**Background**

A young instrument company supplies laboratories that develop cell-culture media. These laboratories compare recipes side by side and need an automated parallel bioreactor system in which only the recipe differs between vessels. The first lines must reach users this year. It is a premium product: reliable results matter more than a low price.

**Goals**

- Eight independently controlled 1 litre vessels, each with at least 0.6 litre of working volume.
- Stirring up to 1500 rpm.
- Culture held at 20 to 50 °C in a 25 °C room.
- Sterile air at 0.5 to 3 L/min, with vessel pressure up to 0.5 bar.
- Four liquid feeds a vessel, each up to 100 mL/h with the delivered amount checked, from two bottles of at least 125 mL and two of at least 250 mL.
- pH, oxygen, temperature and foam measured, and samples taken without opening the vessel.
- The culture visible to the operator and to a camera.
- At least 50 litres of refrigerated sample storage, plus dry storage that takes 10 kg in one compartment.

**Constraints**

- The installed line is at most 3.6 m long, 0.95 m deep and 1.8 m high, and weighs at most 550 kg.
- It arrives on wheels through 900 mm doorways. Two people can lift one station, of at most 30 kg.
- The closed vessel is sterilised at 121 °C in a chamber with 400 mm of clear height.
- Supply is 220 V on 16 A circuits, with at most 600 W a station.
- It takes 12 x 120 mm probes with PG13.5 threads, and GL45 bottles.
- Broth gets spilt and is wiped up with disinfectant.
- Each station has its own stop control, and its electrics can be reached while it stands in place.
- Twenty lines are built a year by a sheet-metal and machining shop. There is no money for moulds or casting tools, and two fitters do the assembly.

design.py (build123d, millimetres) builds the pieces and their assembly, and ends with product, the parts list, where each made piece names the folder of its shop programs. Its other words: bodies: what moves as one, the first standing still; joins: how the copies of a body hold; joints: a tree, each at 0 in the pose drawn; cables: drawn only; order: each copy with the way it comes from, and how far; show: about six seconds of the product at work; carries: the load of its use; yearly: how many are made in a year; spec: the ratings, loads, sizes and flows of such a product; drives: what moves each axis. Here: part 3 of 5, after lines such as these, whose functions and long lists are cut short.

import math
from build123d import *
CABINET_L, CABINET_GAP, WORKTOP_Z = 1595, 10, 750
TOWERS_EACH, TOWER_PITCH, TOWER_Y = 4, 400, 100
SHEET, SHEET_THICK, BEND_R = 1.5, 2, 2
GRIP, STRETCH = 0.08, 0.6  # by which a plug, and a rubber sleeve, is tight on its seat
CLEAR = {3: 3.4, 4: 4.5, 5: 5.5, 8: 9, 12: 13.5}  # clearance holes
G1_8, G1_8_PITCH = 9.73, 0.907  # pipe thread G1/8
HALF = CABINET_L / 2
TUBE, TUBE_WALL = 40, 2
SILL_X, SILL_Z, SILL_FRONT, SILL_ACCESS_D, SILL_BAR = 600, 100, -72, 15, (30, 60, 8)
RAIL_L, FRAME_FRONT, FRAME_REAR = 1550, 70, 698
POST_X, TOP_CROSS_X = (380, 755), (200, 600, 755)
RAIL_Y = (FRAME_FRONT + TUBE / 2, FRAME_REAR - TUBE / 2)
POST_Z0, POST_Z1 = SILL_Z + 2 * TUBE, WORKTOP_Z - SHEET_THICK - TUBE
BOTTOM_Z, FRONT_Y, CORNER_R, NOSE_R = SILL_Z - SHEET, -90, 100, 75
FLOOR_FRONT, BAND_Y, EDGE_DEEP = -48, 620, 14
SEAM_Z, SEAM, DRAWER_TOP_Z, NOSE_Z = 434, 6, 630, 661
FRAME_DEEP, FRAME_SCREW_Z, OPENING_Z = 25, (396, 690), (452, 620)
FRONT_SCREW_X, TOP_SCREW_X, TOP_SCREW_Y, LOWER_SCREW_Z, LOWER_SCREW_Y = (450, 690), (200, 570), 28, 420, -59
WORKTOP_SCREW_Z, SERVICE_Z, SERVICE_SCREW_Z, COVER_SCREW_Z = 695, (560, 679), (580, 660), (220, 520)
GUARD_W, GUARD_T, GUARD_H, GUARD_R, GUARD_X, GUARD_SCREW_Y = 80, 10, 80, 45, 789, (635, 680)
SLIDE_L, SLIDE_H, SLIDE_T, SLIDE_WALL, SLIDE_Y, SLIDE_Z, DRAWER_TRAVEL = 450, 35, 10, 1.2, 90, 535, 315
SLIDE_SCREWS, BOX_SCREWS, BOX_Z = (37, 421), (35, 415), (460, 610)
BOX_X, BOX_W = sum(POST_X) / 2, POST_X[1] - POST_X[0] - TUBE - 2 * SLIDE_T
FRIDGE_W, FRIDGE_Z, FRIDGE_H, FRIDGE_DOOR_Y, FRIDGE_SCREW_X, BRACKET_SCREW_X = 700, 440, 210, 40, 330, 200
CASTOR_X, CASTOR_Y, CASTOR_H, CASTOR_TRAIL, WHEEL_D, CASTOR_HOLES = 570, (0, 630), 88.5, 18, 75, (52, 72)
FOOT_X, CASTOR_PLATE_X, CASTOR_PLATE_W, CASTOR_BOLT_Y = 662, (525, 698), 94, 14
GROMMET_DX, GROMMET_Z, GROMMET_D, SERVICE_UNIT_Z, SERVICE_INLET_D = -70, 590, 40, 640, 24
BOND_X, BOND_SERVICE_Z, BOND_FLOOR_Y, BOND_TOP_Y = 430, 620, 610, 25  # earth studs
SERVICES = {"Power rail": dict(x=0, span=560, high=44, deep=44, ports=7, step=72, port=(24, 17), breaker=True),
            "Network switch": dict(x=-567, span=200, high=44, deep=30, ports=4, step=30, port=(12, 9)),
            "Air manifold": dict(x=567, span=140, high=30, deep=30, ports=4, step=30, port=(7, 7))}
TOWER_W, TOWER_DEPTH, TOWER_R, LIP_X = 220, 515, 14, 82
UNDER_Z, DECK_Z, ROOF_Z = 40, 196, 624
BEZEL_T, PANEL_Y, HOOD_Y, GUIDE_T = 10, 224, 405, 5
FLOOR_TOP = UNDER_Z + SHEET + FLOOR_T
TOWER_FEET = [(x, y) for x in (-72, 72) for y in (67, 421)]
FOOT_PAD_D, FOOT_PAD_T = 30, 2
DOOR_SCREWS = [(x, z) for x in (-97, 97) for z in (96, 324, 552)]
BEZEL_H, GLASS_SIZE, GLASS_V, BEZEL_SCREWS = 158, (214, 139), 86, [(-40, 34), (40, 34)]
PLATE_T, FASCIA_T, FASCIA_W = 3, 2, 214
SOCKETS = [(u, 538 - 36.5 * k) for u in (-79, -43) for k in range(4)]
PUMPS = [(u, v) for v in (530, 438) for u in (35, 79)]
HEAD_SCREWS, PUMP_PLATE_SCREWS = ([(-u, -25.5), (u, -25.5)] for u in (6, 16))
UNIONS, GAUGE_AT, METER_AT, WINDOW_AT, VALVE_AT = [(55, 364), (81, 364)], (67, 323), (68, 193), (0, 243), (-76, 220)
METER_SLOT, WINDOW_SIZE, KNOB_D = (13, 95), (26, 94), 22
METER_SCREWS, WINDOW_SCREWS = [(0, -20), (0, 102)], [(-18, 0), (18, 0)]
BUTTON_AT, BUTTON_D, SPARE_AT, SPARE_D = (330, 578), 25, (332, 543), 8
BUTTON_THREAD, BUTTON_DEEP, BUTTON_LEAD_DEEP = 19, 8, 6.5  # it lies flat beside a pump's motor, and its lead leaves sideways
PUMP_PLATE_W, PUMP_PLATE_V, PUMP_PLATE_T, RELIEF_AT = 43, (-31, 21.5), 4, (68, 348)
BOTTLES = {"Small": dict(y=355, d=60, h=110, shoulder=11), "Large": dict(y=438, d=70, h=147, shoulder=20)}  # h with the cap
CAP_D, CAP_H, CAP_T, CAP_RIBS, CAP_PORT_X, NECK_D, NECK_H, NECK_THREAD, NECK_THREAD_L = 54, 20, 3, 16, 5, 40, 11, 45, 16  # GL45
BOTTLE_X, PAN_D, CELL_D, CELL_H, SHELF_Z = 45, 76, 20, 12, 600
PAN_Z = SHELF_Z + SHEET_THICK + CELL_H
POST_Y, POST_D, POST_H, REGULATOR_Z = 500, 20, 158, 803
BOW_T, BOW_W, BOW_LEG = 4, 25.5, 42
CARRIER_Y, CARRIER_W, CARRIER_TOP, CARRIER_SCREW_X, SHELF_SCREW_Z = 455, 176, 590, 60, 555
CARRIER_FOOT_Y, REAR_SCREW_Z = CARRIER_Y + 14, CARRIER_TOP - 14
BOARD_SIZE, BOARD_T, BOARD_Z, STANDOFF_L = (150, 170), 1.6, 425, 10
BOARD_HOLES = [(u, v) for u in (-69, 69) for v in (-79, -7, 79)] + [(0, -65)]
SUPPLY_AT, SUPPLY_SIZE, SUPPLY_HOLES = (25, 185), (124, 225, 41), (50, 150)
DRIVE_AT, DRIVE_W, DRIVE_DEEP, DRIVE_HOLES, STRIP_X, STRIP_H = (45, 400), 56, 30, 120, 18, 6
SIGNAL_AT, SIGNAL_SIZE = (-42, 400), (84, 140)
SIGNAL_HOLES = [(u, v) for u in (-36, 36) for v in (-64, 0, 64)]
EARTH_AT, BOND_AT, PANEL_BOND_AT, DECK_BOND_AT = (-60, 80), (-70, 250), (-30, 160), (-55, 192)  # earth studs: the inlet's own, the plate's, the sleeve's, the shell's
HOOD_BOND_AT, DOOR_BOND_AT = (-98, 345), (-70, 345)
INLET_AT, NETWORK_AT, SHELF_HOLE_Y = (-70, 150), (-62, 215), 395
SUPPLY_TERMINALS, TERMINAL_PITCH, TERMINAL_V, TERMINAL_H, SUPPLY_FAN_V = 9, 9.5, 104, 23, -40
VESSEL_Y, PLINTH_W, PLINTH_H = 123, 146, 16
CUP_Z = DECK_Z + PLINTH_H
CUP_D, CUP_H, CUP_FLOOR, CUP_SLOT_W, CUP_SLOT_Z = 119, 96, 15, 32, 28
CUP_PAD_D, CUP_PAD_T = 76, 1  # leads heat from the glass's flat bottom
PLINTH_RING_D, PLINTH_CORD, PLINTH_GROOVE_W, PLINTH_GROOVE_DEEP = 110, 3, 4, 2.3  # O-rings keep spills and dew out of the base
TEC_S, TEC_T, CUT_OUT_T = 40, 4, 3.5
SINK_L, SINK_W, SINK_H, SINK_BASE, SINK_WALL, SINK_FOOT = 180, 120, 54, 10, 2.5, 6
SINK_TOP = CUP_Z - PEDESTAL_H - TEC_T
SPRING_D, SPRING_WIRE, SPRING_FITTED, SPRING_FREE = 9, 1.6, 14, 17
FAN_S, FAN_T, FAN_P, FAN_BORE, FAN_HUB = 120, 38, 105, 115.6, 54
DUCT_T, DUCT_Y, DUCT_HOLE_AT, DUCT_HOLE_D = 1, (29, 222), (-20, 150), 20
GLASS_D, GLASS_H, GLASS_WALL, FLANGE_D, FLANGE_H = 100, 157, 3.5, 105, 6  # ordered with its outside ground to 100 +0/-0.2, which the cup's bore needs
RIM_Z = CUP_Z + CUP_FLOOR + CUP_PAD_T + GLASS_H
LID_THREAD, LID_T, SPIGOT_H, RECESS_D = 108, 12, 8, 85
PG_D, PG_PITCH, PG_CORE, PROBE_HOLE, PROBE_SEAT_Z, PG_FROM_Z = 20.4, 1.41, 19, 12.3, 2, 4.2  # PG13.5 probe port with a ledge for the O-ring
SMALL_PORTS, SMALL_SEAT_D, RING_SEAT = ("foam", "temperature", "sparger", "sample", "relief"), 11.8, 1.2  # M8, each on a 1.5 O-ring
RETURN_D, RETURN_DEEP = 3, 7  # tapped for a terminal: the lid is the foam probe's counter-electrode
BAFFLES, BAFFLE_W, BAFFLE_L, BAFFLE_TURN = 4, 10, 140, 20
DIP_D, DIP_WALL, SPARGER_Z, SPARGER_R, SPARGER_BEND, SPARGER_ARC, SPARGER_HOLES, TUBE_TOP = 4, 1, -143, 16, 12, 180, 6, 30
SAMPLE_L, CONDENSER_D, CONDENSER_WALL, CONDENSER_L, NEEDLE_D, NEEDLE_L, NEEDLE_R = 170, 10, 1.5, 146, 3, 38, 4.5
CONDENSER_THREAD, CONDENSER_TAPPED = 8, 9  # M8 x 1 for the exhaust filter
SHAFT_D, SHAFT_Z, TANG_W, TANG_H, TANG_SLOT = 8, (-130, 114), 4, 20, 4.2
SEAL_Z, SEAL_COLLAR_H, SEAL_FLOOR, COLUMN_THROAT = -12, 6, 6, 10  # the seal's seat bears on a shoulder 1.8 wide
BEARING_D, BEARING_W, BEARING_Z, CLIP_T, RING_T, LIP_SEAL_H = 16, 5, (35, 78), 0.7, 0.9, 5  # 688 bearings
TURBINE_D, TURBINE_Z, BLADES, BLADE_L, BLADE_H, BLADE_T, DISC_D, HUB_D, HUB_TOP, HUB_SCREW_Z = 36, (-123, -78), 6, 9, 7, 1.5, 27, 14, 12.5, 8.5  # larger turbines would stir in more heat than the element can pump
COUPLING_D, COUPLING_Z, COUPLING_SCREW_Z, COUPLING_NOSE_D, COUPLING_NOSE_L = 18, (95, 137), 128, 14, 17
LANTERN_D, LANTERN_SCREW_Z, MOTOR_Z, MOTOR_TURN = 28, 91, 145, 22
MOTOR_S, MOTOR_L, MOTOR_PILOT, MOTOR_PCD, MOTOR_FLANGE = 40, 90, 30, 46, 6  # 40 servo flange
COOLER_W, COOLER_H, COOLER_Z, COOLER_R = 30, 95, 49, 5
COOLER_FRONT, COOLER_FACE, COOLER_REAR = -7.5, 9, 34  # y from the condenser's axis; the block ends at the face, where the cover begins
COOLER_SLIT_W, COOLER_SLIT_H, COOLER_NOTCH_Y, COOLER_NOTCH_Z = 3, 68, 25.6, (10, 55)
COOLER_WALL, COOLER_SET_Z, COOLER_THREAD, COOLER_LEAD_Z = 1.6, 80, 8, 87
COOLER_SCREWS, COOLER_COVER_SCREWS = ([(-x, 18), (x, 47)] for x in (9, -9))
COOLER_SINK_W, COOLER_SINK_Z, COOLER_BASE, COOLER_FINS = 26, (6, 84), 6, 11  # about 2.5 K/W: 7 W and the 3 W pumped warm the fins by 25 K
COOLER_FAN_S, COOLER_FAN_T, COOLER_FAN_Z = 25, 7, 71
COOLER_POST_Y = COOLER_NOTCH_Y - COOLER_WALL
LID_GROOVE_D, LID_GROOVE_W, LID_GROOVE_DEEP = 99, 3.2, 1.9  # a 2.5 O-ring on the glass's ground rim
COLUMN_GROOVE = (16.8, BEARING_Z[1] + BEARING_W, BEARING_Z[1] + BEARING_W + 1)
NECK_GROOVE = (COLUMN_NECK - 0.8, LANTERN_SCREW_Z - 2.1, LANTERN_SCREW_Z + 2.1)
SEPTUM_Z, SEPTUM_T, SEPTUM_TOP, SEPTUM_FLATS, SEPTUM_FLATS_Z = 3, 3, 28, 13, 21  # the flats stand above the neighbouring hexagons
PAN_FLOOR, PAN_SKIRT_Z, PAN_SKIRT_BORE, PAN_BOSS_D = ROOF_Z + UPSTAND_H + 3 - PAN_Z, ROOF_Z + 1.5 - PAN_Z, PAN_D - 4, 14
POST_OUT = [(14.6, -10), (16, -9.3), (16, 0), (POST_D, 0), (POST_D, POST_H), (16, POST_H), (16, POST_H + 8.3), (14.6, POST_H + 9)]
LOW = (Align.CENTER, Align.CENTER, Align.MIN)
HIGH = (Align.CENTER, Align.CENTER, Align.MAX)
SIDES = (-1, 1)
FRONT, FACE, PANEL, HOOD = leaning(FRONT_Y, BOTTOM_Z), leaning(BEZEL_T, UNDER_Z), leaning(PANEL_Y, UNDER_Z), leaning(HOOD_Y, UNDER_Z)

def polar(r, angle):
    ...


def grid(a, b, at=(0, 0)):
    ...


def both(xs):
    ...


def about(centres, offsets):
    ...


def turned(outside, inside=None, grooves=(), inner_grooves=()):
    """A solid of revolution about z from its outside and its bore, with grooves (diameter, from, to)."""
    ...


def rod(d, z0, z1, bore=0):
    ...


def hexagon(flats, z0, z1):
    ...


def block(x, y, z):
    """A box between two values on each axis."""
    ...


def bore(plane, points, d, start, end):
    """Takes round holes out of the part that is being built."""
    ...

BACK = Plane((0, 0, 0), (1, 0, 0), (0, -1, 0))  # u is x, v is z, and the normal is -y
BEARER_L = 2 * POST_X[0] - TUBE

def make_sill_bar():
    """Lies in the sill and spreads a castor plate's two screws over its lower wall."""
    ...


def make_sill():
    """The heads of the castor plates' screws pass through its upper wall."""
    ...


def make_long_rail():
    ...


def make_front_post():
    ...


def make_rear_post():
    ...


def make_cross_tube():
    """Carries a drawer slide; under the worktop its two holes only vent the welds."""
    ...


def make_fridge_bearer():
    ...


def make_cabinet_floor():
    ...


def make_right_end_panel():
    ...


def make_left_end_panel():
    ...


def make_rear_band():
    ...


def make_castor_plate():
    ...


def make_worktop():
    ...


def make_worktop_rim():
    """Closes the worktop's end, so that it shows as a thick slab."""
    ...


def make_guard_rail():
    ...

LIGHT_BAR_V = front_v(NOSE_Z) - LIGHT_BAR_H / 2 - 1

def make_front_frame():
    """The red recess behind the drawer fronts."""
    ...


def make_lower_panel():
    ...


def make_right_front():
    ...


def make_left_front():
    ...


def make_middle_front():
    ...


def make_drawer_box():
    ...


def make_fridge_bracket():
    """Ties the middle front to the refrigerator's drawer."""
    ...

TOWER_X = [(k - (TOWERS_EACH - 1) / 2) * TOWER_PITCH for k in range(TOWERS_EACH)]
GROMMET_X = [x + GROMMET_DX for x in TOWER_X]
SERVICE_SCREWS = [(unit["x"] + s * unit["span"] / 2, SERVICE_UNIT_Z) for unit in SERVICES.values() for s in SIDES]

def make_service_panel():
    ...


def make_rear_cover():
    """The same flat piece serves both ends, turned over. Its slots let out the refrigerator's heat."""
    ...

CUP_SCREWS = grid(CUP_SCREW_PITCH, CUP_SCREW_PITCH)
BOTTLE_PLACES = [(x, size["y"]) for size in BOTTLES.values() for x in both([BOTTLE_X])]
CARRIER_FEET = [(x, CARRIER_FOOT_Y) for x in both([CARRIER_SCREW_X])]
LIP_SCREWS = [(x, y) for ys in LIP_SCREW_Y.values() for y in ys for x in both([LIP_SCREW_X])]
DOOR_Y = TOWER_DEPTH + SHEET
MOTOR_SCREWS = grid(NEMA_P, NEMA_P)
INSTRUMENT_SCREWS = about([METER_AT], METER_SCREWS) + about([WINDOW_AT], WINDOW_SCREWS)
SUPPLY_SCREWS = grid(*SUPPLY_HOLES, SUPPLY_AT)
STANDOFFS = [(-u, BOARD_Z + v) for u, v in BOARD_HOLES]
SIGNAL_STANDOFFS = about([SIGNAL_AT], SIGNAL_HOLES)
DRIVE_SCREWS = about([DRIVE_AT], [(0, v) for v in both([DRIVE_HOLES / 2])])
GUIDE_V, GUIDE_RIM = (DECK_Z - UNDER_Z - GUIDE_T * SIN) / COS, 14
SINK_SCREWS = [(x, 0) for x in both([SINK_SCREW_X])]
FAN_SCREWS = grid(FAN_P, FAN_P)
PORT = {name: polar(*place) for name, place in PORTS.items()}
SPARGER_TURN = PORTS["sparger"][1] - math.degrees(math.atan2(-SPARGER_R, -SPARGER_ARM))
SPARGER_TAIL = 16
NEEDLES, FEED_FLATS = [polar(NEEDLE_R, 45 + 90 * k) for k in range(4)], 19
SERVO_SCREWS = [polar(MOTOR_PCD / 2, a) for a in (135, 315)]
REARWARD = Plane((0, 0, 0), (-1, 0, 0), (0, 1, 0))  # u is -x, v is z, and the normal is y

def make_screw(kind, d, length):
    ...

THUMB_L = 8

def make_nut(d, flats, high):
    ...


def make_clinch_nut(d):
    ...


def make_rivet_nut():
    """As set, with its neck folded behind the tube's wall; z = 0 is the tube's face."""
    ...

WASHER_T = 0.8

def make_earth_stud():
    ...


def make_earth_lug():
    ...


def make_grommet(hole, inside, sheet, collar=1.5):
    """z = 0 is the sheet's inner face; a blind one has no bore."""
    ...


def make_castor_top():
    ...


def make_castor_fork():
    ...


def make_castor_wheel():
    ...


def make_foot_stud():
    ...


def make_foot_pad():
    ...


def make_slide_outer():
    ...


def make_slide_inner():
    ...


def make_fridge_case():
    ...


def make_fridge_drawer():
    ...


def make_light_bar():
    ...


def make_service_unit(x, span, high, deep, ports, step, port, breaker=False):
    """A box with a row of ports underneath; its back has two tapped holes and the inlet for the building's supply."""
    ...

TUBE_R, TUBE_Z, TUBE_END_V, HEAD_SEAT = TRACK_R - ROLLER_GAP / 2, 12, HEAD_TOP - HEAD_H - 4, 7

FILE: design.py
METER_PORTS = (-10, 90)


def make_flow_meter():
    """The origin is the needle valve, on the face that bears on the panel plate."""
    with BuildPart() as meter:
        add(block((-12, 12), (METER_SCREWS[0][1] - 5, METER_SCREWS[1][1] + 3.5), (-22, 0)))
        with BuildSketch():
            with Locations((0, METER_SLOT[1] / 2 + 6)):
                SlotOverall(METER_SLOT[1] - 13, METER_SLOT[0] - 1, rotation=90)
        extrude(amount=PLATE_T + FASCIA_T + 1)
        add(rod(14, 0, 10))
        bore(Plane.XY, [(0, 0)], 5.1, -4, 10)
        bore(Plane.XY, METER_SCREWS, 3, -8, 0)
        bore(Plane.XY, [(0, v) for v in METER_PORTS], 4.2, -22, -7)
        bore(BACK, [(0, -10)], 3.5, -METER_PORTS[1], -METER_PORTS[0])  # the float's tube
    return meter.part


def knob(d, z0, z1, stem_from):
    with BuildPart() as grip:
        add(turned([(5, stem_from), (5, z0), (d, z0), (d, z1 - 1.5), (d - 3, z1)]))
        bore(Plane.XY, [polar(d / 2 + 0.7, 45 * k) for k in range(8)], 3, z0 + 3, z1)
    return grip.part


def make_air_knob():
    return knob(KNOB_D, 10.2, 28, -3.8)


VALVE_OUT_Z = -25


def make_outlet_valve():
    """An angle valve: in at the back, out underneath."""
    with BuildPart() as valve:
        add(turned([(11, -30), (11, -22), (12, -22), (12, 0), (15, 0), (15, 3), (9, 3), (9, 6)], [(0, -6), (5.1, -6), (5.1, 6)]))
        bore(Plane.XY, [(0, 0)], 4.2, -30, VALVE_OUT_Z + 2.5)
        bore(BACK, [(0, VALVE_OUT_Z)], 4, 0, 6)
    return valve.part


def make_valve_knob():
    return knob(14, 6.2, 22, -5.8)


LENS_V = -35


def make_camera_light():
    with BuildPart() as light:
        add(block((-23, 23), both([WINDOW_SIZE[1] / 2 + 4]), (-18, 0)))
        with BuildSketch():
            SlotOverall(WINDOW_SIZE[1] - 1, WINDOW_SIZE[0] - 1, rotation=90)
        extrude(amount=PLATE_T - 1)
        bore(Plane.XY, [(0, LENS_V)], 16, -6, PLATE_T)
        bore(Plane.XY, WINDOW_SCREWS, 3, -8, 0)
    return light.part


def make_camera_lens():
    return turned([(16, -6), (16, PLATE_T - 1), (21, PLATE_T - 1), (21, 13), (19, 14)], [(0, 12), (12, 12), (15, 14)])


def make_button():
    return turned([(BUTTON_THREAD - 1, -BUTTON_DEEP), (BUTTON_THREAD, 0.5 - BUTTON_DEEP), (BUTTON_THREAD, 0), (BUTTON_D, 0), (BUTTON_D, 2), (BUTTON_D - 3, 3.5), (17, 3.5), (17, 4), (16, 4.5)])


def make_load_cell():
    """A stop inside it takes the knock of a bottle that is set down."""
    return turned([(4, -5), (4, 0), (CELL_D, 0), (CELL_D, CELL_H - 2), (10, CELL_H - 2), (10, CELL_H), (4, CELL_H), (4, CELL_H + 6)])


def make_bottle(size):
    """Its glass is 2.5 thick, and more at floor, shoulder and neck."""
    r, h, rise = BOTTLES[size]["d"] / 2, BOTTLES[size]["h"], BOTTLES[size]["shoulder"]
    top, neck, mouth = h - CAP_T, h - CAP_H - NECK_H, NECK_D / 2 - 3
    outside = [(r, 0), (r, neck - rise), (NECK_D / 2, neck), (NECK_D / 2, top - NECK_THREAD_L), (NECK_THREAD / 2, top - NECK_THREAD_L), (NECK_THREAD / 2, top)]
    inside = [(mouth, top), (mouth, neck - 1), (r - 5, neck - rise), (r - 2.5, neck - 1.7 * rise), (r - 2.5, 3), (0, 3)]
    with BuildPart() as bottle:
        with BuildSketch(Plane.XZ) as section:
            Polygon((0, 0), *outside, *inside, align=None)
            for corner, radius in ((outside[0], 5), (outside[1], 1.5 * rise), (outside[2], 6)):
                fillet(section.vertices().sort_by_distance((*corner, 0))[0], radius)
        revolve(axis=Axis.Z)
    return bottle.part


def make_bottle_cap():
    """The feed line passes through one port to the bottle's floor; the other holds the vent's membrane. z = 0 is its top."""
    with BuildPart() as cap:
        add(turned([(CAP_D, -CAP_H), (CAP_D, -1.5), (CAP_D - 3, 0)]))
        bore(Plane.XY, [(0, 0)], NECK_THREAD, -CAP_H, -CAP_T)
        bore(Plane.XY, [polar(CAP_D / 2 + 2.2, k * 360 / CAP_RIBS) for k in range(CAP_RIBS)], 6, 3 - CAP_H, 0)
        bore(Plane.XY, [(x, 0) for x in both([CAP_PORT_X])], 3, -CAP_T, 0)
    return cap.part


def make_regulator():
    """The origin is the crossing of its ports: air comes in from the right and leaves downward."""
    bottom = ROOF_Z + POST_H - REGULATOR_Z
    with BuildPart() as regulator:
        add(turned([(26, bottom), (26, -16), (36, -14), (36, 16), (32, 24), (30, 33), (26, 35), (26, 60), (23, 62)]))
        with Locations(Rot(0, 90, 0)):
            add(turned([(14, 0), (14, 24), (10, 24), (10, 29), (13, 29), (13, 38)]))
        with Locations(Rot(90, 0, 0)):
            add(rod(16, 0, 20))
        bore(Plane.XY, [polar(13.6, 30 * k) for k in range(12)], 2.6, 38, 62)  # the knob's ribs
        bore(BACK, [(0, 0)], G1_8, 12, 20)
        bore(Plane.XY, [(0, 0)], 16, bottom, bottom + 10)
        bore(Plane.XY, [(0, 0)], 6, bottom, 3)
        bore(Plane.YZ, [(0, 0)], 6, 0, 38)
    return regulator.part


def make_supply():
    wide, long, high = SUPPLY_SIZE
    with BuildPart() as supply:
        Box(wide, long, high, align=LOW)
        add(block(both([wide]), (TERMINAL_V - 8.5, long), (TERMINAL_H, high)), mode=Mode.SUBTRACT)
        with Locations((0, TERMINAL_V, TERMINAL_H)):
            with GridLocations(TERMINAL_PITCH, 0, SUPPLY_TERMINALS + 1, 1):
                Box(1.2, 14, 9, align=LOW)
            with GridLocations(TERMINAL_PITCH, 0, SUPPLY_TERMINALS, 1):
                Cylinder(3.3, 5, align=LOW)
        bore(Plane.XY, [(0, SUPPLY_FAN_V)], 60, high - 2, high)
        bore(Plane.XY, grid(*SUPPLY_HOLES), 4, 0, 4.5)
    return supply.part


def make_servo_drive():
    """A flanged box with two plug strips on its face."""
    with BuildPart() as drive:
        Box(DRIVE_W, DRIVE_HOLES + 12, 2, align=LOW)
        Box(DRIVE_W, DRIVE_HOLES - 16, DRIVE_DEEP, align=LOW)
        with GridLocations(2 * STRIP_X, 0, 2, 1):
            Box(9, DRIVE_HOLES - 30, DRIVE_DEEP + STRIP_H, align=LOW)
        bore(Plane.XY, [(0, v) for v in both([DRIVE_HOLES / 2])], CLEAR[3], 0, 2)
    return drive.part


def make_inlet():
    with BuildPart() as inlet:
        Box(31, 51.5, 3, align=LOW)
        Box(27.1, 47.1, 24, align=HIGH)
        add(block(both([12.3 - GRIP / 2]), (MAINS_PLUG_V - 8.3, MAINS_PLUG_V + 8.3), (-13.5, 3)), mode=Mode.SUBTRACT)
        add(block((-9, 9), (8, 20), (3, 5)))  # rocker
        for s in SIDES:  # snaps
            with BuildSketch(Plane.XZ):
                Polygon((s * 13.2, -SHEET - 0.1), (s * 14.3, -SHEET - 0.1), (s * 13.2, -SHEET - 7), align=None)
            extrude(amount=4, both=True)
    return inlet.part


MAINS_PLUG_V, MAINS_PLUG_L = -13.5, 42


def make_mains_plug():
    with BuildPart() as plug:
        add(block((-12.3, 12.3), (MAINS_PLUG_V - 8.3, MAINS_PLUG_V + 8.3), (-13.5, 28)))
        with Locations((0, MAINS_PLUG_V)):
            add(turned([(14, 28), (10, MAINS_PLUG_L)]))
    return plug.part


def make_network_socket():
    with BuildPart() as socket:
        add(turned([(20, -20), (20, 0), (26, 0), (26, 4)]))
        add(block((-6, 6), (-4.5, 4.5), (-8, 4)), mode=Mode.SUBTRACT)
    return socket.part


def make_peltier():
    return block(both([TEC_S / 2]), both([TEC_S / 2]), (0, TEC_T))


def make_cut_out():
    return block((-10, 10), (-4, 4), (0, CUT_OUT_T))


def make_cup_pad():
    return rod(CUP_PAD_D, 0, CUP_PAD_T)


def make_fan_frame():
    with BuildPart() as frame:
        with BuildSketch(Plane.XY, Plane.XY.offset(FAN_T - 5)):
            RectangleRounded(FAN_S, FAN_S, 6)
        extrude(amount=5)
        add(rod(FAN_S - 0.4, 0, FAN_T))
        with Locations(*FAN_SCREWS):  # closed corners, which bear the screws' pull
            add(rod(9, 0, FAN_T))
        bore(Plane.XY, [(0, 0)], FAN_BORE, 0, FAN_T)
        add(rod(FAN_HUB, 0, 4.5))
        with PolarLocations((FAN_BORE + FAN_HUB) / 4, 4):
            Box((FAN_BORE - FAN_HUB) / 2 + 2, 5, 4.5, align=LOW)
        bore(Plane.XY, FAN_SCREWS, 4.3, 0, FAN_T)
    return frame.part


def make_fan_rotor():
    with BuildPart() as rotor:
        add(rod(FAN_HUB, 4.5, FAN_T - 0.5))
        for k in range(5):
            with Locations(Rot(0, 0, k * 360 / 5) * Pos(39, 0, 21) * Rot(50, 0, 0)):
                Box(32, 36, 1.5)
    return rotor.part


def make_glass():
    inner, r = GLASS_D / 2 - GLASS_WALL, GLASS_D / 2
    with BuildPart() as glass:
        with BuildSketch(Plane.XZ) as section:
            Polygon((0, -GLASS_H), (r, -GLASS_H), (r, -FLANGE_H), (FLANGE_D / 2, -FLANGE_H), (FLANGE_D / 2, 0), (inner, 0), (inner, 4 - GLASS_H), (0, 4 - GLASS_H), align=None)
            fillet(section.vertices().sort_by_distance((r, -GLASS_H, 0))[0], 12)
            fillet(section.vertices().sort_by_distance((inner, 4 - GLASS_H, 0))[0], 8.5)
        revolve(axis=Axis.Z)
    return glass.part


PROBE_TOP, PROBE_THREAD_Z = 79, 6.4


def make_probe():
    """A 12 x 120 electrode with a PG13.5 thread."""
    with BuildPart() as probe:
        add(turned([(7, -118), (12, -113), (12, PROBE_SEAT_Z + 2), (18, PROBE_SEAT_Z + 2), (18, PROBE_THREAD_Z), (PG_D, PROBE_THREAD_Z), (PG_D, LID_T), (14, LID_T), (14, PROBE_TOP - 14), (12, PROBE_TOP - 14), (12, PROBE_TOP)]))
        add(hexagon(21, LID_T, LID_T + 9))
    return probe.part


def make_thin_probe(d, tip, head, top):
    return turned([(d, tip), (d, 3), (8, 3), (8, LID_T), (14, LID_T), (14, LID_T + 2), (head, LID_T + 2), (head, top - 1), (head - 2, top)])


def make_tube_gland():
    with BuildPart() as gland:
        add(rod(8, 3, LID_T))
        add(hexagon(13, LID_T, LID_T + 3))
        add(hexagon(10, LID_T + 3, LID_T + 9))
        bore(Plane.XY, [(0, 0)], DIP_D, 0, 30)
    return gland.part


SEAT_D, BELLOWS_D = 13.6, 10.5


def make_seal_cup():
    back = COLUMN_THROAT + 0.5
    return turned([(BEARING_D + STRETCH, 1.3), (BEARING_D + STRETCH, SEAL_FLOOR)], [(SEAT_D, 1.3), (SEAT_D, SEAL_FLOOR - 1), (back, SEAL_FLOOR - 1), (back, SEAL_FLOOR)])


def make_seal_seat():
    return rod(SEAT_D, 1, SEAL_FLOOR - 1, SHAFT_D + 0.6)


def make_seal_bellows():
    return rod(BELLOWS_D, SEAL_Z, -2, SHAFT_D - STRETCH)


def make_seal_head():
    return turned([(16, SEAL_Z), (16, -9), (14, -9), (14, -3), (16, -3), (16, 0), (13, 0), (13, 1)], [(BELLOWS_D, SEAL_Z), (BELLOWS_D, -2), (SHAFT_D + 0.6, -2), (SHAFT_D + 0.6, 1)])


def make_septum():
    return rod(10.8, 0, SEPTUM_T)


FILTER_D, FILTER_H, FILTER_L, FILTER_PORT_Z, FILTER_REACH = 17, 23, 33, 14, 16  # each filter loses 0.1 bar at 4 L/min
BRANCH_L, CHECK_PORT_Z, CHECK_TURN, NUT_ON = 16, 8, 22, 8  # the check valve is turned so that the inlet filter lies under the cooler


def filter_housing(stud):
    """A steel housing with a hexagon and a threaded stud, round a pleated element."""
    with BuildPart() as housing:
        add(turned([(stud, -6), (stud, 0), (12, 0), (12, 4), (FILTER_D, 4.5), (FILTER_D, FILTER_H - 3), (FILTER_D - 5, FILTER_H)]))
        add(hexagon(13, 0, 4))
    return housing.part


def make_inlet_filter():
    with BuildPart() as housing:
        add(filter_housing(G1_8))
        add(rod(9, FILTER_H, FILTER_L))
        bore(Plane.XY, [(0, 0)], 4, -6, FILTER_L)
    return housing.part

def make_exhaust_filter():
    """Stands on the condenser, so that it drains back; its port swivels to the rear."""
    with BuildPart() as housing:
        add(filter_housing(CONDENSER_THREAD))
        with Locations(Pos(0, 0, FILTER_PORT_Z) * Rot(-90, 0, 0)):
            add(rod(9, 0, FILTER_REACH))
        bore(Plane.XY, [(0, 0)], 5, -6, FILTER_PORT_Z + 3)
        bore(BACK, [(0, FILTER_PORT_Z)], 4, -FILTER_REACH, 0)
    return housing.part


def make_check_valve():
    """Keeps the culture out of the inlet filter, which screws into its side; z = 0 is the sparger's end. Drawn open."""
    with BuildPart() as valve:
        add(hexagon(10, -NUT_ON, -1))
        add(turned([(14, -1), (14, CHECK_PORT_Z + 7), (12, CHECK_PORT_Z + 8)]))
        with Locations(Pos(0, 0, CHECK_PORT_Z) * Rot(-90, 0, 0)):
            add(rod(13, 0, BRANCH_L))
        bore(BACK, [(0, CHECK_PORT_Z)], G1_8, -BRANCH_L, 7 - BRANCH_L)
        bore(BACK, [(0, CHECK_PORT_Z)], 4, -BRANCH_L, 0)
        bore(Plane.XY, [(0, 0)], DIP_D, -NUT_ON, 0)
        bore(Plane.XY, [(0, 0)], 3, 0, CHECK_PORT_Z + 1)
    return valve.part


def make_sample_valve():
    """Opens only while a syringe is locked on it."""
    with BuildPart() as valve:
        add(hexagon(10, -NUT_ON, -1))
        add(turned([(9, -1), (9, 12), (6.7, 14), (6.7, 19), (7.8, 19), (7.8, 21)], [(0, 20.5), (4.2, 20.5), (4.2, 21)]))
        bore(Plane.XY, [(0, 0)], DIP_D, -NUT_ON, 0)
    return valve.part


def make_vessel_relief_valve():
    """Guards the glass if the exhaust filter blocks while the pumps feed."""
    with BuildPart() as valve:
        add(turned([(8, 3), (8, LID_T), (11, LID_T), (11, 31), (9, 32)]))
        add(hexagon(13, LID_T, LID_T + 4))
        bore(Plane.XY, [(0, 0)], 4, 3, LID_T + 4)
        bore(Plane.YZ, [(0, 22)], 3, -6, 6)
    return valve.part


RETURN_PLUG_H = 17


def make_return_plug():
    """Stays in the lid; the lead pulls out of its top for the autoclave."""
    with BuildPart() as plug:
        add(turned([(RETURN_D - 0.6, -5), (RETURN_D, -4.7), (RETURN_D, 0), (5, 0), (5, RETURN_PLUG_H - 3), (3.5, RETURN_PLUG_H)]))
        add(hexagon(5.5, 0, 8))
    return plug.part


COOLER_FIN_Y = COOLER_POST_Y - 0.5


def make_cooler_module():
    """Element and finned sink, with two tapped posts for a cover."""
    half, base, (z0, z1) = COOLER_SINK_W / 2, COOLER_FACE + COOLER_BASE, COOLER_SINK_Z
    with BuildPart() as module:
        add(block((-half, half), (COOLER_FACE, base), (z0, z1)))
        with BuildSketch(REARWARD.offset(base)):
            with Locations((0, (z0 + z1) / 2)):
                with GridLocations((COOLER_SINK_W - 0.6) / (COOLER_FINS - 1), 0, COOLER_FINS, 1):
                    Rectangle(0.6, z1 - z0)
            with Locations(*COOLER_SCREWS):
                Rectangle(8.4, 8.4, mode=Mode.SUBTRACT)
        extrude(amount=COOLER_FIN_Y - base)
        with BuildSketch(REARWARD.offset(base)):
            with Locations(*COOLER_COVER_SCREWS):
                Circle(3.2)
        extrude(amount=COOLER_POST_Y - base)
        bore(REARWARD, COOLER_COVER_SCREWS, 3, COOLER_POST_Y - 7, COOLER_POST_Y)
        bore(REARWARD, COOLER_SCREWS, CLEAR[3], COOLER_FACE, base)
    return module.part


def make_cooler_fan():
    with BuildPart() as fan:
        with BuildSketch():
            RectangleRounded(COOLER_FAN_S, COOLER_FAN_S, 2.5)
            Circle(COOLER_FAN_S / 2 - 1, mode=Mode.SUBTRACT)
        extrude(amount=COOLER_FAN_T)
        add(rod(13, 0, COOLER_FAN_T - 0.5))
        Box(COOLER_FAN_S - 1, 2, 1.5, align=LOW)
        for k in range(5):
            with Locations(Rot(0, 0, k * 360 / 5) * Pos(8, 0, 4.2) * Rot(45, 0, 0)):
                Box(5.6, 5.6, 0.6)
    return fan.part


PIGTAILS = [(67, 62, 24, 13), (26, 72, 24, 10)]  # height, start and length of the plug, its size: encoder, power
MOTOR_SEAMS = (10, 58, 70)  # flange, stator, rear shield, encoder cap


def make_servo():
    with BuildPart() as motor:
        Box(MOTOR_S, MOTOR_S, MOTOR_L, align=LOW)
        chamfer(motor.edges().filter_by(Axis.Z), 1.5)
        with BuildSketch(*[Plane.XY.offset(z) for z in MOTOR_SEAMS]):
            Rectangle(MOTOR_S, MOTOR_S)
            RectangleRounded(MOTOR_S - 1, MOTOR_S - 1, 3, mode=Mode.SUBTRACT)
        extrude(amount=0.8, mode=Mode.SUBTRACT)
        for x, y in SERVO_SCREWS:
            add(block(sorted((0.74 * x, 2 * x)), sorted((0.74 * y, 2 * y)), (5, MOTOR_L)), mode=Mode.SUBTRACT)
        add(rod(MOTOR_PILOT - 0.03, -2.5, 0))
        for z, start, length, size in PIGTAILS:
            add(block((0, MOTOR_S / 2 + 9), (-8, 8), (z + 6, z + 22)))
            with BuildLine() as lead:
                FilletPolyline((MOTOR_S / 2 + 5, 0, z + 10), (MOTOR_S / 2 + 5, 0, z), (start + 1, 0, z), radius=5)
            with BuildSketch(Plane((MOTOR_S / 2 + 5, 0, z + 10))):
                Circle(2.5)
            sweep(path=lead.wire())
            add(block((start, start + length), both([size / 2]), (z - size / 2, z + size / 2)))
        bore(Plane.XY, [(0, 0)], SHAFT_D + 0.2, -2.5, 60)
        bore(Plane.XY, [(0, 0)], 16.4, 10, 60)  # the rotor's room
        bore(Plane.XY, SERVO_SCREWS, CLEAR[4], 0, 5)
    return motor.part


def make_servo_shaft():
    with BuildPart() as shaft:
        add(turned([(SHAFT_D - 0.8, -25), (SHAFT_D - 0.02, -24.6), (SHAFT_D - 0.02, 10.1), (16, 10.1), (16, 59.8)]))
        add(block((-5, 5), (-5, 0.5 - SHAFT_D / 2), (-25, -9)), mode=Mode.SUBTRACT)
    return shaft.part


# ================================================================ where the copies stand
CABINETS = [Pos(s * (CABINET_L + CABINET_GAP) / 2, 0, 0) for s in SIDES]
TOWERS = [cabinet * Pos(x, TOWER_Y, WORKTOP_Z) for cabinet in CABINETS for x in TOWER_X]

HERE, DOWN, TO_FRONT, TO_REAR, TO_RIGHT, TO_LEFT = Rot(), Rot(180, 0, 0), Rot(90, 0, 0), Rot(90, 0, 180, ordering=Extrinsic.XYZ), Rot(0, 90, 0), Rot(0, -90, 0)  # where a piece's z points
FRONT_FACING, REAR_FACING = Rot(-90, 0, 0), Rot(0, 0, 180)  # a tube along y with its holes up; a post turned round
CASTORS = [Pos(0, y, 0) * Rot(0, 0, turn) for turn in (180, 0) for y in CASTOR_Y]
SLIDE_FACES = [(s * BOX_X + side * (BOX_W / 2 + SLIDE_T), -side) for s in SIDES for side in SIDES]  # x of each slide's back, and the way it faces
SLIDES = [Pos(x, SLIDE_Y, SLIDE_Z) * Rot(0, 90 * way, 0) for x, way in SLIDE_FACES]
CROSS_Y, REAR_SKIN = FRAME_FRONT + TUBE, FRAME_REAR + SHEET
FRAME_FIXINGS = {  # where each kind of screw enters a tube, and the thickness that it clamps
    "Front frame screw": ([Pos(x, FRAME_FRONT, z) * TO_FRONT for z in FRAME_SCREW_Z for x in both(POST_X)], SHEET),
    "Slide screw": ([s * Pos(0, y, 0) for y in SLIDE_SCREWS for s in SLIDES], SLIDE_WALL),
    "Sill screw": ([Pos(x, LOWER_SCREW_Y, SILL_Z) * DOWN for x in both([SILL_X])], SHEET),
    "Fridge screw": ([Pos(x, y, FRIDGE_Z) for x in both([FRIDGE_SCREW_X]) for y in RAIL_Y], 3),
    "Rear screw": ([Pos(x, FRAME_REAR, z) * TO_REAR for z in (*SERVICE_SCREW_Z, *COVER_SCREW_Z) for x in both(POST_X)], SHEET),
    "Worktop rear screw": ([Pos(x, FRAME_REAR, WORKTOP_SCREW_Z) * TO_REAR for x in both(POST_X)], SHEET_THICK),
}
BONDS = [(Pos(BOND_X, REAR_SKIN, BOND_SERVICE_Z) * TO_FRONT * REAR_FACING, SHEET), (Pos(BOND_X, BOND_FLOOR_Y, BOTTOM_Z), SHEET), (Pos(BOND_X, BOND_TOP_Y, NOSE_Z), SHEET_THICK)]


def earth_points(kind, studs):
    """Each stud, given by its place and its sheet's thickness, carries a lug, a toothed washer and a nut."""
    stack = {"lug": 0, "washer": 0.8, "nut": 1.3}
    return {f"{kind} stud": [place for place, _ in studs], **{f"{kind} {name}": [place * Pos(0, 0, t + z) for place, t in studs] for name, z in stack.items()}}


IN_CABINET = {
    **{name: [face * Pos(0, 0, grip) for face in faces] for name, (faces, grip) in FRAME_FIXINGS.items()},
    "Rivet nut": [face for faces, _ in FRAME_FIXINGS.values() for face in faces],
    **earth_points("Bonding", BONDS),
    "Sill": [Pos(x, SILL_FRONT, SILL_Z + TUBE / 2) * FRONT_FACING * REAR_FACING for x in both([SILL_X])],
    "Long rail": [Pos(-RAIL_L / 2, y, z) * TO_RIGHT for z in (POST_Z0 - TUBE / 2, POST_Z1 + TUBE / 2) for y in RAIL_Y],
    "Front post": [Pos(x, RAIL_Y[0], POST_Z0) for x in both(POST_X)],
    "Rear post": [Pos(x, RAIL_Y[1], POST_Z0) * REAR_FACING for x in both(POST_X)],
    "Cross tube": [Pos(x - way * TUBE / 2, CROSS_Y, SLIDE_Z) * FRONT_FACING * Rot(0, 0, 90 * way) for x, way in SLIDE_FACES]
    + [Pos(x, CROSS_Y, POST_Z1 + TUBE / 2) * FRONT_FACING * REAR_FACING for x in both(TOP_CROSS_X)],
    "Fridge bearer": [Pos(-BEARER_L / 2, y, FRIDGE_Z - TUBE / 2) * TO_RIGHT * Rot(0, 0, -90) for y in RAIL_Y],
    "Cabinet floor": [HERE], "Left end panel": [HERE], "Right end panel": [HERE],
    "Rear band": [Pos(0, (BAND_Y + FRAME_REAR) / 2, 0) * Rot(0, 0, turn) for turn in (180, 0)],
    "Castor plate": CASTORS,
    "Sill bar": [c * Pos(SILL_X, 0, SILL_Z + TUBE_WALL) for c in CASTORS],
    "Castor bolt": [c * Pos(SILL_X, y, SILL_Z + TUBE_WALL + SILL_BAR[2]) for c in CASTORS for y in both([CASTOR_BOLT_Y])],
    "Castor top": [c * Pos(CASTOR_X, 0, CASTOR_H) for c in CASTORS],
    "Castor fork": [c * Pos(CASTOR_X, 0, CASTOR_H) for c in CASTORS],
    "Castor wheel": [c * Pos(CASTOR_X + CASTOR_TRAIL, 0, WHEEL_D / 2) * TO_FRONT for c in CASTORS],
    "Castor screw": [c * Pos(x, y, CASTOR_H - 4) * DOWN for c in CASTORS for x, y in grid(*CASTOR_HOLES, (CASTOR_X, 0))],
    "Foot stud": [c * Pos(FOOT_X, 0, 0) for c in CASTORS], "Foot pad": [c * Pos(FOOT_X, 0, 0) for c in CASTORS],
    "Foot nut": [c * Pos(FOOT_X, 0, CASTOR_H) * DOWN for c in CASTORS],
    "Front frame": [HERE], "Lower panel": [HERE], "Worktop": [HERE],
    "Worktop rim": [Pos(x, 0, 0) for x in (-HALF, HALF - SHEET_THICK)],
    "Guard rail": [Pos(0, 0, WORKTOP_Z)],
    "Guard screw": [Pos(x, y, WORKTOP_Z - SHEET_THICK) * DOWN for x in both([GUARD_X]) for y in GUARD_SCREW_Y],
    "Worktop screw": [Pos(x, TOP_SCREW_Y, NOSE_Z - SHEET) * DOWN for x in both(TOP_SCREW_X)],
    "Lower panel screw": [Pos(x, FRAME_FRONT, LOWER_SCREW_Z) * TO_REAR for x in both(FRONT_SCREW_X)],
    "Clinch nut": [Pos(x, FRAME_FRONT - 2 * SHEET, LOWER_SCREW_Z) * TO_FRONT for x in both(FRONT_SCREW_X)] + [Pos(x, FRIDGE_DOOR_Y - SHEET, SLIDE_Z) * TO_FRONT for x in both([BRACKET_SCREW_X])]
    + [Pos(x, TOP_SCREW_Y, NOSE_Z + SHEET_THICK) for x in both(TOP_SCREW_X)],
    "Drawer nut": [s * Pos(0, y, SLIDE_T + SHEET) for s in SLIDES for y in BOX_SCREWS],
    "Light bar": [FRONT.location * Pos(0, LIGHT_BAR_V, -FRAME_DEEP)],
    "Slide outer rail": SLIDES, "Slide inner rail": SLIDES,
    "Drawer screw": [s * Pos(0, y, SLIDE_T - SLIDE_WALL) * DOWN for s in SLIDES for y in BOX_SCREWS],
    "Drawer box": [Pos(x, 0, 0) for x in both([BOX_X])],
    "Left front": [HERE], "Middle front": [HERE], "Right front": [HERE], "Fridge bracket": [HERE], "Fridge case": [HERE], "Fridge drawer": [HERE],
    "Bracket screw": [Pos(x, FRAME_FRONT + 2, SLIDE_Z) * TO_REAR for x in both([BRACKET_SCREW_X])],
    "Service panel": [HERE],
    **{name: [Pos(unit["x"], FRAME_REAR, SERVICE_UNIT_Z) * TO_FRONT] for name, unit in SERVICES.items()},
    "Service unit screw": [Pos(x, REAR_SKIN, z) * TO_REAR for x, z in SERVICE_SCREWS],
    "Grommet": [Pos(x, FRAME_REAR, GROMMET_Z) * TO_REAR for x in GROMMET_X],
    "Rear cover": [Pos(0, FRAME_REAR + SHEET / 2, 0) * Rot(0, 0, turn) for turn in (180, 0)],
}


def on_panel(points, n, turn=HERE):
    return [PANEL.location * Pos(u, v, n) * turn for u, v in points]


def in_port(names, z=0):
    return [RIM * Pos(*PORT[name], z) for name in names]


RIM = Pos(0, VESSEL_Y, RIM_Z)
MOTOR = RIM * Rot(0, 0, MOTOR_TURN)
SINK = Pos(0, VESSEL_Y, SINK_TOP)
FAN = SINK * Pos(0, 0, -SINK_H) * DOWN
COOLER = RIM * Pos(*PORT["condenser"], COOLER_Z)
CHECK_VALVE = RIM * Pos(*PORT["sparger"], TUBE_TOP) * Rot(0, 0, CHECK_TURN)
INLET_FILTER, EXHAUST_FILTER = CHECK_VALVE * Pos(0, BRANCH_L, CHECK_PORT_Z) * TO_REAR, RIM * Pos(*PORT["condenser"], CONDENSER_L)
SPARGER = RIM * Rot(0, 0, SPARGER_TURN)
BOARD = Pos(0, CARRIER_Y + STANDOFF_L, BOARD_Z) * TO_REAR
SIGNAL_BOARD = Pos(SIGNAL_AT[0], CARRIER_Y + SHEET - STANDOFF_L, SIGNAL_AT[1]) * TO_FRONT
DRIVE = Pos(DRIVE_AT[0], CARRIER_Y, DRIVE_AT[1]) * TO_FRONT
SUPPLY, INLET = (Pos(x, y, z) * TO_REAR for (x, z), y in ((SUPPLY_AT, CARRIER_Y + SHEET), (INLET_AT, DOOR_Y)))
EARTHS = [*[(Pos(x, CARRIER_Y, z) * TO_REAR, SHEET) for x, z in (EARTH_AT, BOND_AT)], (Pos(HOOD_BOND_AT[0], TOWER_DEPTH, HOOD_BOND_AT[1]) * TO_FRONT, SHEET),
          (on_panel([PANEL_BOND_AT], 0, DOWN)[0], PLATE_T), (Pos(*DECK_BOND_AT, DECK_Z) * DOWN * Rot(0, 0, -90), SHEET),
          (Pos(DOOR_BOND_AT[0], DOOR_Y, DOOR_BOND_AT[1]) * TO_FRONT, SHEET)]
REGULATOR = Pos(0, POST_Y, REGULATOR_Z)
GAUGES = [*on_panel([GAUGE_AT], FASCIA_T), REGULATOR * Pos(0, -31, 0) * TO_FRONT]
BOTTLE_Z = PAN_Z + PAN_FLOOR

IN_TOWER = {
    **{name: [HERE] for name in ("Tower floor", "Base shell", "Air divider", "Sleeve", "Seam seal", "Hood", "Roof bow", "Rear panel", "Rear door", "Panel plate", "Dark fascia", "Pale fascia", "Cell shelf", "Electronics plate", "Light guide", "Bezel")},
    "Tower foot": [Pos(x, y, 0) for x, y in TOWER_FEET], "Tower foot nut": [Pos(x, y, UNDER_Z + SHEET) * DOWN for x, y in TOWER_FEET],
    "Tower foot pad": [Pos(x, y, FOOT_PAD_T) for x, y in TOWER_FEET],
    "Door screw": [Pos(x, DOOR_Y, z) * TO_REAR for x, z in DOOR_SCREWS], "Door nut": [Pos(x, TOWER_DEPTH - SHEET, z) * TO_FRONT for x, z in DOOR_SCREWS],
    "Cover screw": [Pos(x, y, UNDER_Z) * DOWN for x, y in LIP_SCREWS],
    "Bezel screw": [Pos(x, y, UNDER_Z + SHEET) * DOWN for x, y in BEZEL_SCREWS],
    "Display": [FACE.location * Pos(0, GLASS_V, BEZEL_T - 1.5)],
    "LED strip": on_panel([(0, GUIDE_V - GUIDE_RIM)], 0),
    "Pump plate": on_panel(PUMPS, -PLATE_T), "Pump motor screw": on_panel(about(PUMPS, MOTOR_SCREWS), -PLATE_T),
    **{name: on_panel(PUMPS, -PLATE_T - PUMP_PLATE_T) for name in ("Pump motor", "Pump shaft")},
    "Panel screw": on_panel(INSTRUMENT_SCREWS, 0), "Pump plate screw": on_panel(about(PUMPS, PUMP_PLATE_SCREWS), 0),
    **{name: on_panel(PUMPS, FASCIA_T) for name in ("Pump head", "Pump rotor", "Pump tube", "Pump cover")},
    "Pump head screw": on_panel(about(PUMPS, HEAD_SCREWS), FASCIA_T + HEAD_SEAT),
    "Socket": on_panel(SOCKETS, FASCIA_T), "Plug": on_panel(SOCKETS, FASCIA_T), "Plug clamp": on_panel(SOCKETS, FASCIA_T),
    "Nut M16": on_panel(SOCKETS, -PLATE_T, DOWN) + [Pos(0, POST_Y, ROOF_Z - SHEET - BOW_T) * DOWN],
    "Union": on_panel(UNIONS, FASCIA_T), "Outlet valve": on_panel([VALVE_AT], FASCIA_T), "Valve knob": on_panel([VALVE_AT], FASCIA_T),
    "Nut M12": on_panel([*UNIONS, VALVE_AT], -PLATE_T, DOWN) + [Pos(*RELIEF_AT, UNDER_Z + SHEET) * DOWN],
    "Relief valve": [Pos(*RELIEF_AT, FLOOR_TOP)],
    "Blind grommet": [Pos(TOWER_W / 2 - SHEET, *SPARE_AT) * TO_RIGHT], "Divider grommet": [Pos(DUCT_HOLE_AT[0], DUCT_Y[1], DUCT_HOLE_AT[1]) * TO_REAR],
    "Panel gauge": GAUGES[:1], "Regulator gauge": GAUGES[1:], "Gauge dial": GAUGES, "Gauge pointer": GAUGES, "Gauge nut": on_panel([GAUGE_AT], -PLATE_T, DOWN),
    "Flow meter": on_panel([METER_AT], -PLATE_T), "Air knob": on_panel([METER_AT], -PLATE_T),
    "Camera light": on_panel([WINDOW_AT], -PLATE_T), "Camera lens": on_panel(about([WINDOW_AT], [(0, LENS_V)]), -PLATE_T),
    "Button": [Pos(TOWER_W / 2, *BUTTON_AT) * TO_RIGHT], "Button nut": [Pos(TOWER_W / 2 - SHEET, *BUTTON_AT) * TO_LEFT],
    "Load cell": [Pos(x, y, SHELF_Z + SHEET_THICK) for x, y in BOTTLE_PLACES],
    "Cell nut": [Pos(x, y, SHELF_Z) * DOWN for x, y in BOTTLE_PLACES],
    "Sheet nut": [Pos(x, CARRIER_Y + SHEET, z) * TO_REAR for x, z in DRIVE_SCREWS] + [Pos(x, y, FLOOR_TOP + SHEET) for x, y in CARRIER_FEET]
    + [Pos(x, y, z) * TO_FRONT for y, z in ((TOWER_DEPTH - 2 * SHEET, REAR_SCREW_Z), (CARRIER_Y - SHEET_THICK, SHELF_SCREW_Z)) for x in both([CARRIER_SCREW_X])],
    "Bottle pan": [Pos(x, y, PAN_Z) for x, y in BOTTLE_PLACES], "Roof grommet": [Pos(x, y, ROOF_Z - SHEET) for x, y in BOTTLE_PLACES],
    **{f"{name} bottle": [Pos(x, size["y"], BOTTLE_Z) for x in both([BOTTLE_X])] for name, size in BOTTLES.items()},
    "Bottle cap": [Pos(x, size["y"], BOTTLE_Z + size["h"]) for size in BOTTLES.values() for x in both([BOTTLE_X])],
    "Air post": [Pos(0, POST_Y, ROOF_Z)], "Regulator": [REGULATOR],
    "Post fitting": [Pos(0, POST_Y, ROOF_Z + POST_OUT[0][1]) * DOWN], "Post gasket": [Pos(0, POST_Y, ROOF_Z + POST_OUT[-1][1])],
    "Standoff": [Pos(x, CARRIER_Y, z) * TO_REAR for x, z in STANDOFFS], "Signal standoff": [Pos(x, CARRIER_Y + SHEET, z) * TO_FRONT for x, z in SIGNAL_STANDOFFS],
    "Controller board": [BOARD], "Signal board": [SIGNAL_BOARD],
    "Board screw": [BOARD * Pos(u, v, BOARD_T) for u, v in BOARD_HOLES], "Signal screw": [SIGNAL_BOARD * Pos(u, v, BOARD_T) for u, v in SIGNAL_HOLES],
    "Power supply": [SUPPLY],
    "Supply screw": [Pos(x, CARRIER_Y, z) * TO_FRONT for x, z in SUPPLY_SCREWS],
    **earth_points("Earth", EARTHS),
    "Servo drive": [DRIVE], "Drive screw": [Pos(x, CARRIER_Y - 2, z) * TO_FRONT for x, z in DRIVE_SCREWS],
    "Plate foot screw": [Pos(x, y, UNDER_Z + SHEET) * DOWN for x, y in CARRIER_FEET],
    "Plate screw": [Pos(x, y, z) * TO_REAR for y, z in ((CARRIER_Y + SHEET, SHELF_SCREW_Z), (TOWER_DEPTH, REAR_SCREW_Z)) for x in both([CARRIER_SCREW_X])],
    "Mains inlet": [INLET], "Mains plug": [INLET],
    "Network socket": [Pos(NETWORK_AT[0], DOOR_Y, NETWORK_AT[1]) * TO_REAR], "Network nut": [Pos(NETWORK_AT[0], TOWER_DEPTH, NETWORK_AT[1]) * TO_FRONT],
    "Plinth": [Pos(0, VESSEL_Y, DECK_Z)], "Cup": [Pos(0, VESSEL_Y, CUP_Z)], "Cup pad": [Pos(0, VESSEL_Y, CUP_Z + CUP_FLOOR)],
    "Plinth O-ring": [Pos(0, VESSEL_Y, z) for z in (DECK_Z + PLINTH_GROOVE_DEEP / 2, CUP_Z - PLINTH_GROOVE_DEEP / 2)],
    "Cup screw": [Pos(x, VESSEL_Y + y, DECK_Z - SHEET) * DOWN for x, y in CUP_SCREWS],
    "Peltier element": [SINK], "Heat sink": [SINK], "Thermal cut-out": [SINK * Pos(55, 0, 0), SINK * Pos(0, -TEC_S / 2 - 6, TEC_T) * DOWN],
    "Sink spring": [SINK * Pos(x, y, -SINK_BASE - SPRING_FITTED) for x, y in SINK_SCREWS],
    "Sink washer": [SINK * Pos(x, y, -SINK_BASE - SPRING_FITTED) * DOWN for x, y in SINK_SCREWS],
    "Sink screw": [SINK * Pos(x, y, -SINK_BASE - SPRING_FITTED - WASHER_T) * DOWN for x, y in SINK_SCREWS],
    "Fan frame": [FAN], "Fan rotor": [FAN], "Fan screw": [FAN * Pos(x, y, FAN_T + DUCT_T) for x, y in FAN_SCREWS],
    **{name: [RIM] for name in ("Glass vessel", "Lid", "Collar", "Column", "Shaft", "Seal cup", "Seal seat", "Seal bellows", "Seal head")},
    "Cushion": [RIM * Pos(0, 0, -FLANGE_H - 1)],
    "Lid O-ring": [RIM * Pos(0, 0, LID_GROOVE_DEEP / 2)], "Column O-ring": [RIM * Pos(0, 0, LID_T - 0.8)], "Feed O-ring": in_port(["feed"], LID_T - RING_SEAT / 2),
    "Port O-ring": in_port(SMALL_PORTS, LID_T - RING_SEAT / 2), "Probe O-ring": in_port(["pH", "oxygen"], PROBE_SEAT_Z + 1),
    "Baffle": [RIM * Rot(0, 0, BAFFLE_TURN + k * 360 / BAFFLES) for k in range(BAFFLES)],
    "Sparger": [SPARGER],
    "Sparger plug": [SPARGER * Rot(0, 0, SPARGER_ARC - 90) * Pos(SPARGER_R, SPARGER_TAIL, SPARGER_Z) * FRONT_FACING],
    "Sample tube": in_port(["sample"], TUBE_TOP), "Sample valve": in_port(["sample"], TUBE_TOP), "Tube gland": in_port(["sparger", "sample"]),
    "Check valve": [CHECK_VALVE], "Inlet filter": [INLET_FILTER], "Condenser": in_port(["condenser"]), "Exhaust filter": [EXHAUST_FILTER],
    "Vessel relief valve": in_port(["relief"]), "Return plug": in_port(["return"], LID_T),
    "Feed plug": in_port(["feed"]), "Feed needle": [RIM * Pos(*p, NEEDLE_L - SPIGOT_H) for p in about([PORT["feed"]], NEEDLES)],
    "Septum": in_port(["septum"], SEPTUM_Z), "Septum cap": in_port(["septum"]),
    "pH probe": in_port(["pH"]), "Oxygen probe": in_port(["oxygen"]), "Foam probe": in_port(["foam"]), "Temperature probe": in_port(["temperature"]),
    "Cooler block": [COOLER], "Cooler module": [COOLER], "Cooler cover": [COOLER], "Cooler fan": [COOLER * REARWARD.location * Pos(0, COOLER_FAN_Z, COOLER_FIN_Y)],
    "Cooler screw": [COOLER * REARWARD.location * Pos(*p, COOLER_FACE + COOLER_BASE) for p in COOLER_SCREWS],
    "Cooler cover screw": [COOLER * REARWARD.location * Pos(*p, COOLER_NOTCH_Y) for p in COOLER_COVER_SCREWS],
    "Cooler set screw": [COOLER * Pos(-CONDENSER_D / 2 - 8, 0, COOLER_SET_Z) * TO_LEFT],
    "Bearing inner ring": [RIM * Pos(0, 0, z) for z in BEARING_Z], "Bearing outer ring": [RIM * Pos(0, 0, z) for z in BEARING_Z],
    "Bearing spacer": [RIM * Pos(0, 0, BEARING_Z[0] + BEARING_W)],
    "E-clip": [RIM * Pos(0, 0, z) for z in (BEARING_Z[0] - CLIP_T, BEARING_Z[1] + BEARING_W)],
    "Retaining ring": [RIM * Pos(0, 0, COLUMN_GROOVE[1])], "Lip seal": [RIM * Pos(0, 0, COLUMN_GROOVE[1] + RING_T)],
    "Turbine": [RIM * Pos(0, 0, z) for z in TURBINE_Z],
    "Seal collar": [RIM * Pos(0, 0, SEAL_Z)],
    "Hub screw": [RIM * Pos(0, -SHAFT_D / 2 - 3, z) * TO_FRONT for z in (*[z + HUB_SCREW_Z for z in TURBINE_Z], SEAL_Z - SEAL_COLLAR_H / 2)],
    "Coupling": [RIM], "Coupling screw": [RIM * Pos(0, 0.5 - SHAFT_D / 2 - 5, COUPLING_SCREW_Z) * TO_FRONT],
    "Lantern": [MOTOR], "Thumb screw": [MOTOR * Pos(NECK_GROOVE[0] / 2 + THUMB_L, 0, LANTERN_SCREW_Z) * TO_RIGHT],
    "Servo motor": [MOTOR * Pos(0, 0, MOTOR_Z)], "Servo shaft": [RIM * Pos(0, 0, MOTOR_Z)],
    "Servo screw": [MOTOR * Pos(x, y, MOTOR_Z + 5) for x, y in SERVO_SCREWS],
}


def copies(name, piece):
    """That piece at each of its places, in every cabinet or tower."""
    units, places = (CABINETS, IN_CABINET[name]) if name in IN_CABINET else (TOWERS, IN_TOWER[name])
    return [piece.moved(unit * place) for unit in units for place in places]


if __name__ == "__main__":
    assembly = Compound(children=[
        *copies("Sill", make_sill()),  # Sill
        *copies("Long rail", make_long_rail()),  # Long rail
        *copies("Front post", make_front_post()),  # Front post
        *copies("Rear post", make_rear_post()),  # Rear post
        *copies("Cross tube", make_cross_tube()),  # Cross tube
        *copies("Fridge bearer", make_fridge_bearer()),  # Fridge bearer
        *copies("Cabinet floor", make_cabinet_floor()),  # Cabinet floor
        *copies("Left end panel", make_left_end_panel()),  # Left end panel
        *copies("Right end panel", make_right_end_panel()),  # Right end panel
        *copies("Rear band", make_rear_band()),  # Rear band
        *copies("Castor plate", make_castor_plate()),  # Castor plate
        *copies("Sill bar", make_sill_bar()),  # Sill bar
        *copies("Castor bolt", make_screw("ISO4762", 8, 20)),  # Castor bolt
        *copies("Rivet nut", make_rivet_nut()),  # Rivet nut
        *copies("Castor top", make_castor_top()),  # Castor top
        *copies("Castor fork", make_castor_fork()),  # Castor fork
        *copies("Castor wheel", make_castor_wheel()),  # Castor wheel
        *copies("Castor screw", make_screw("ISO7380", 8, 12)),  # Castor screw
        *copies("Foot stud", make_foot_stud()),  # Foot stud
        *copies("Foot pad", make_foot_pad()),  # Foot pad
        *copies("Foot nut", make_nut(12, 18, 10.8)),  # Foot nut
        *copies("Front frame", make_front_frame()),  # Front frame
        *copies("Front frame screw", make_screw("ISO7380", 4, 12)),  # Front frame screw
        *copies("Lower panel", make_lower_panel()),  # Lower panel
        *copies("Clinch nut", make_clinch_nut(4)),  # Clinch nut
        *copies("Sill screw", make_screw("ISO7380", 4, 12)),  # Sill screw
        *copies("Lower panel screw", make_screw("ISO7380", 4, 8)),  # Lower panel screw
        *copies("Worktop", make_worktop()),  # Worktop
        *copies("Worktop rim", make_worktop_rim()),  # Worktop rim
        *copies("Worktop screw", make_screw("ISO7380", 4, 6)),  # Worktop screw

        *copies("Worktop rear screw", make_screw("ISO7380", 4, 12)),  # Worktop rear screw
        *copies("Guard rail", make_guard_rail()),  # Guard rail
        *copies("Guard screw", make_screw("ISO7380", 4, 10)),  # Guard screw
        *copies("Light bar", make_light_bar()),  # Light bar
        *copies("Slide outer rail", make_slide_outer()),  # Slide outer rail
        *copies("Slide inner rail", make_slide_inner()),  # Slide inner rail
        *copies("Slide screw", make_screw("ISO7380", 4, 12)),  # Slide screw
        *copies("Drawer screw", make_screw("ISO7380", 4, 5)),  # Drawer screw
        *copies("Drawer nut", make_clinch_nut(4)),  # Drawer nut
        *copies("Drawer box", make_drawer_box()),  # Drawer box
        *copies("Left front", make_left_front()),  # Left front
        *copies("Middle front", make_middle_front()),  # Middle front
        *copies("Right front", make_right_front()),  # Right front
        *copies("Fridge bracket", make_fridge_bracket()),  # Fridge bracket
        *copies("Fridge case", make_fridge_case()),  # Fridge case
        *copies("Fridge drawer", make_fridge_drawer()),  # Fridge drawer
        *copies("Fridge screw", make_screw("ISO7380", 4, 12)),  # Fridge screw
        *copies("Bracket screw", make_screw("ISO4762", 4, 40)),  # Bracket screw
        *copies("Service panel", make_service_panel()),  # Service panel
        *copies("Power rail", make_service_unit(**SERVICES["Power rail"])),  # Power rail
        *copies("Network switch", make_service_unit(**SERVICES["Network switch"])),  # Network switch
        *copies("Air manifold", make_service_unit(**SERVICES["Air manifold"])),  # Air manifold
        *copies("Service unit screw", make_screw("ISO7380", 4, 8)),  # Service unit screw
        *copies("Grommet", make_grommet(GROMMET_D, 32, SHEET)),  # Grommet
        *copies("Rear cover", make_rear_cover()),  # Rear cover
        *copies("Rear screw", make_screw("ISO7380", 4, 12)),  # Rear screw
        *copies("Bonding stud", make_earth_stud()),  # Bonding stud
        *copies("Bonding lug", make_earth_lug()),  # Bonding lug
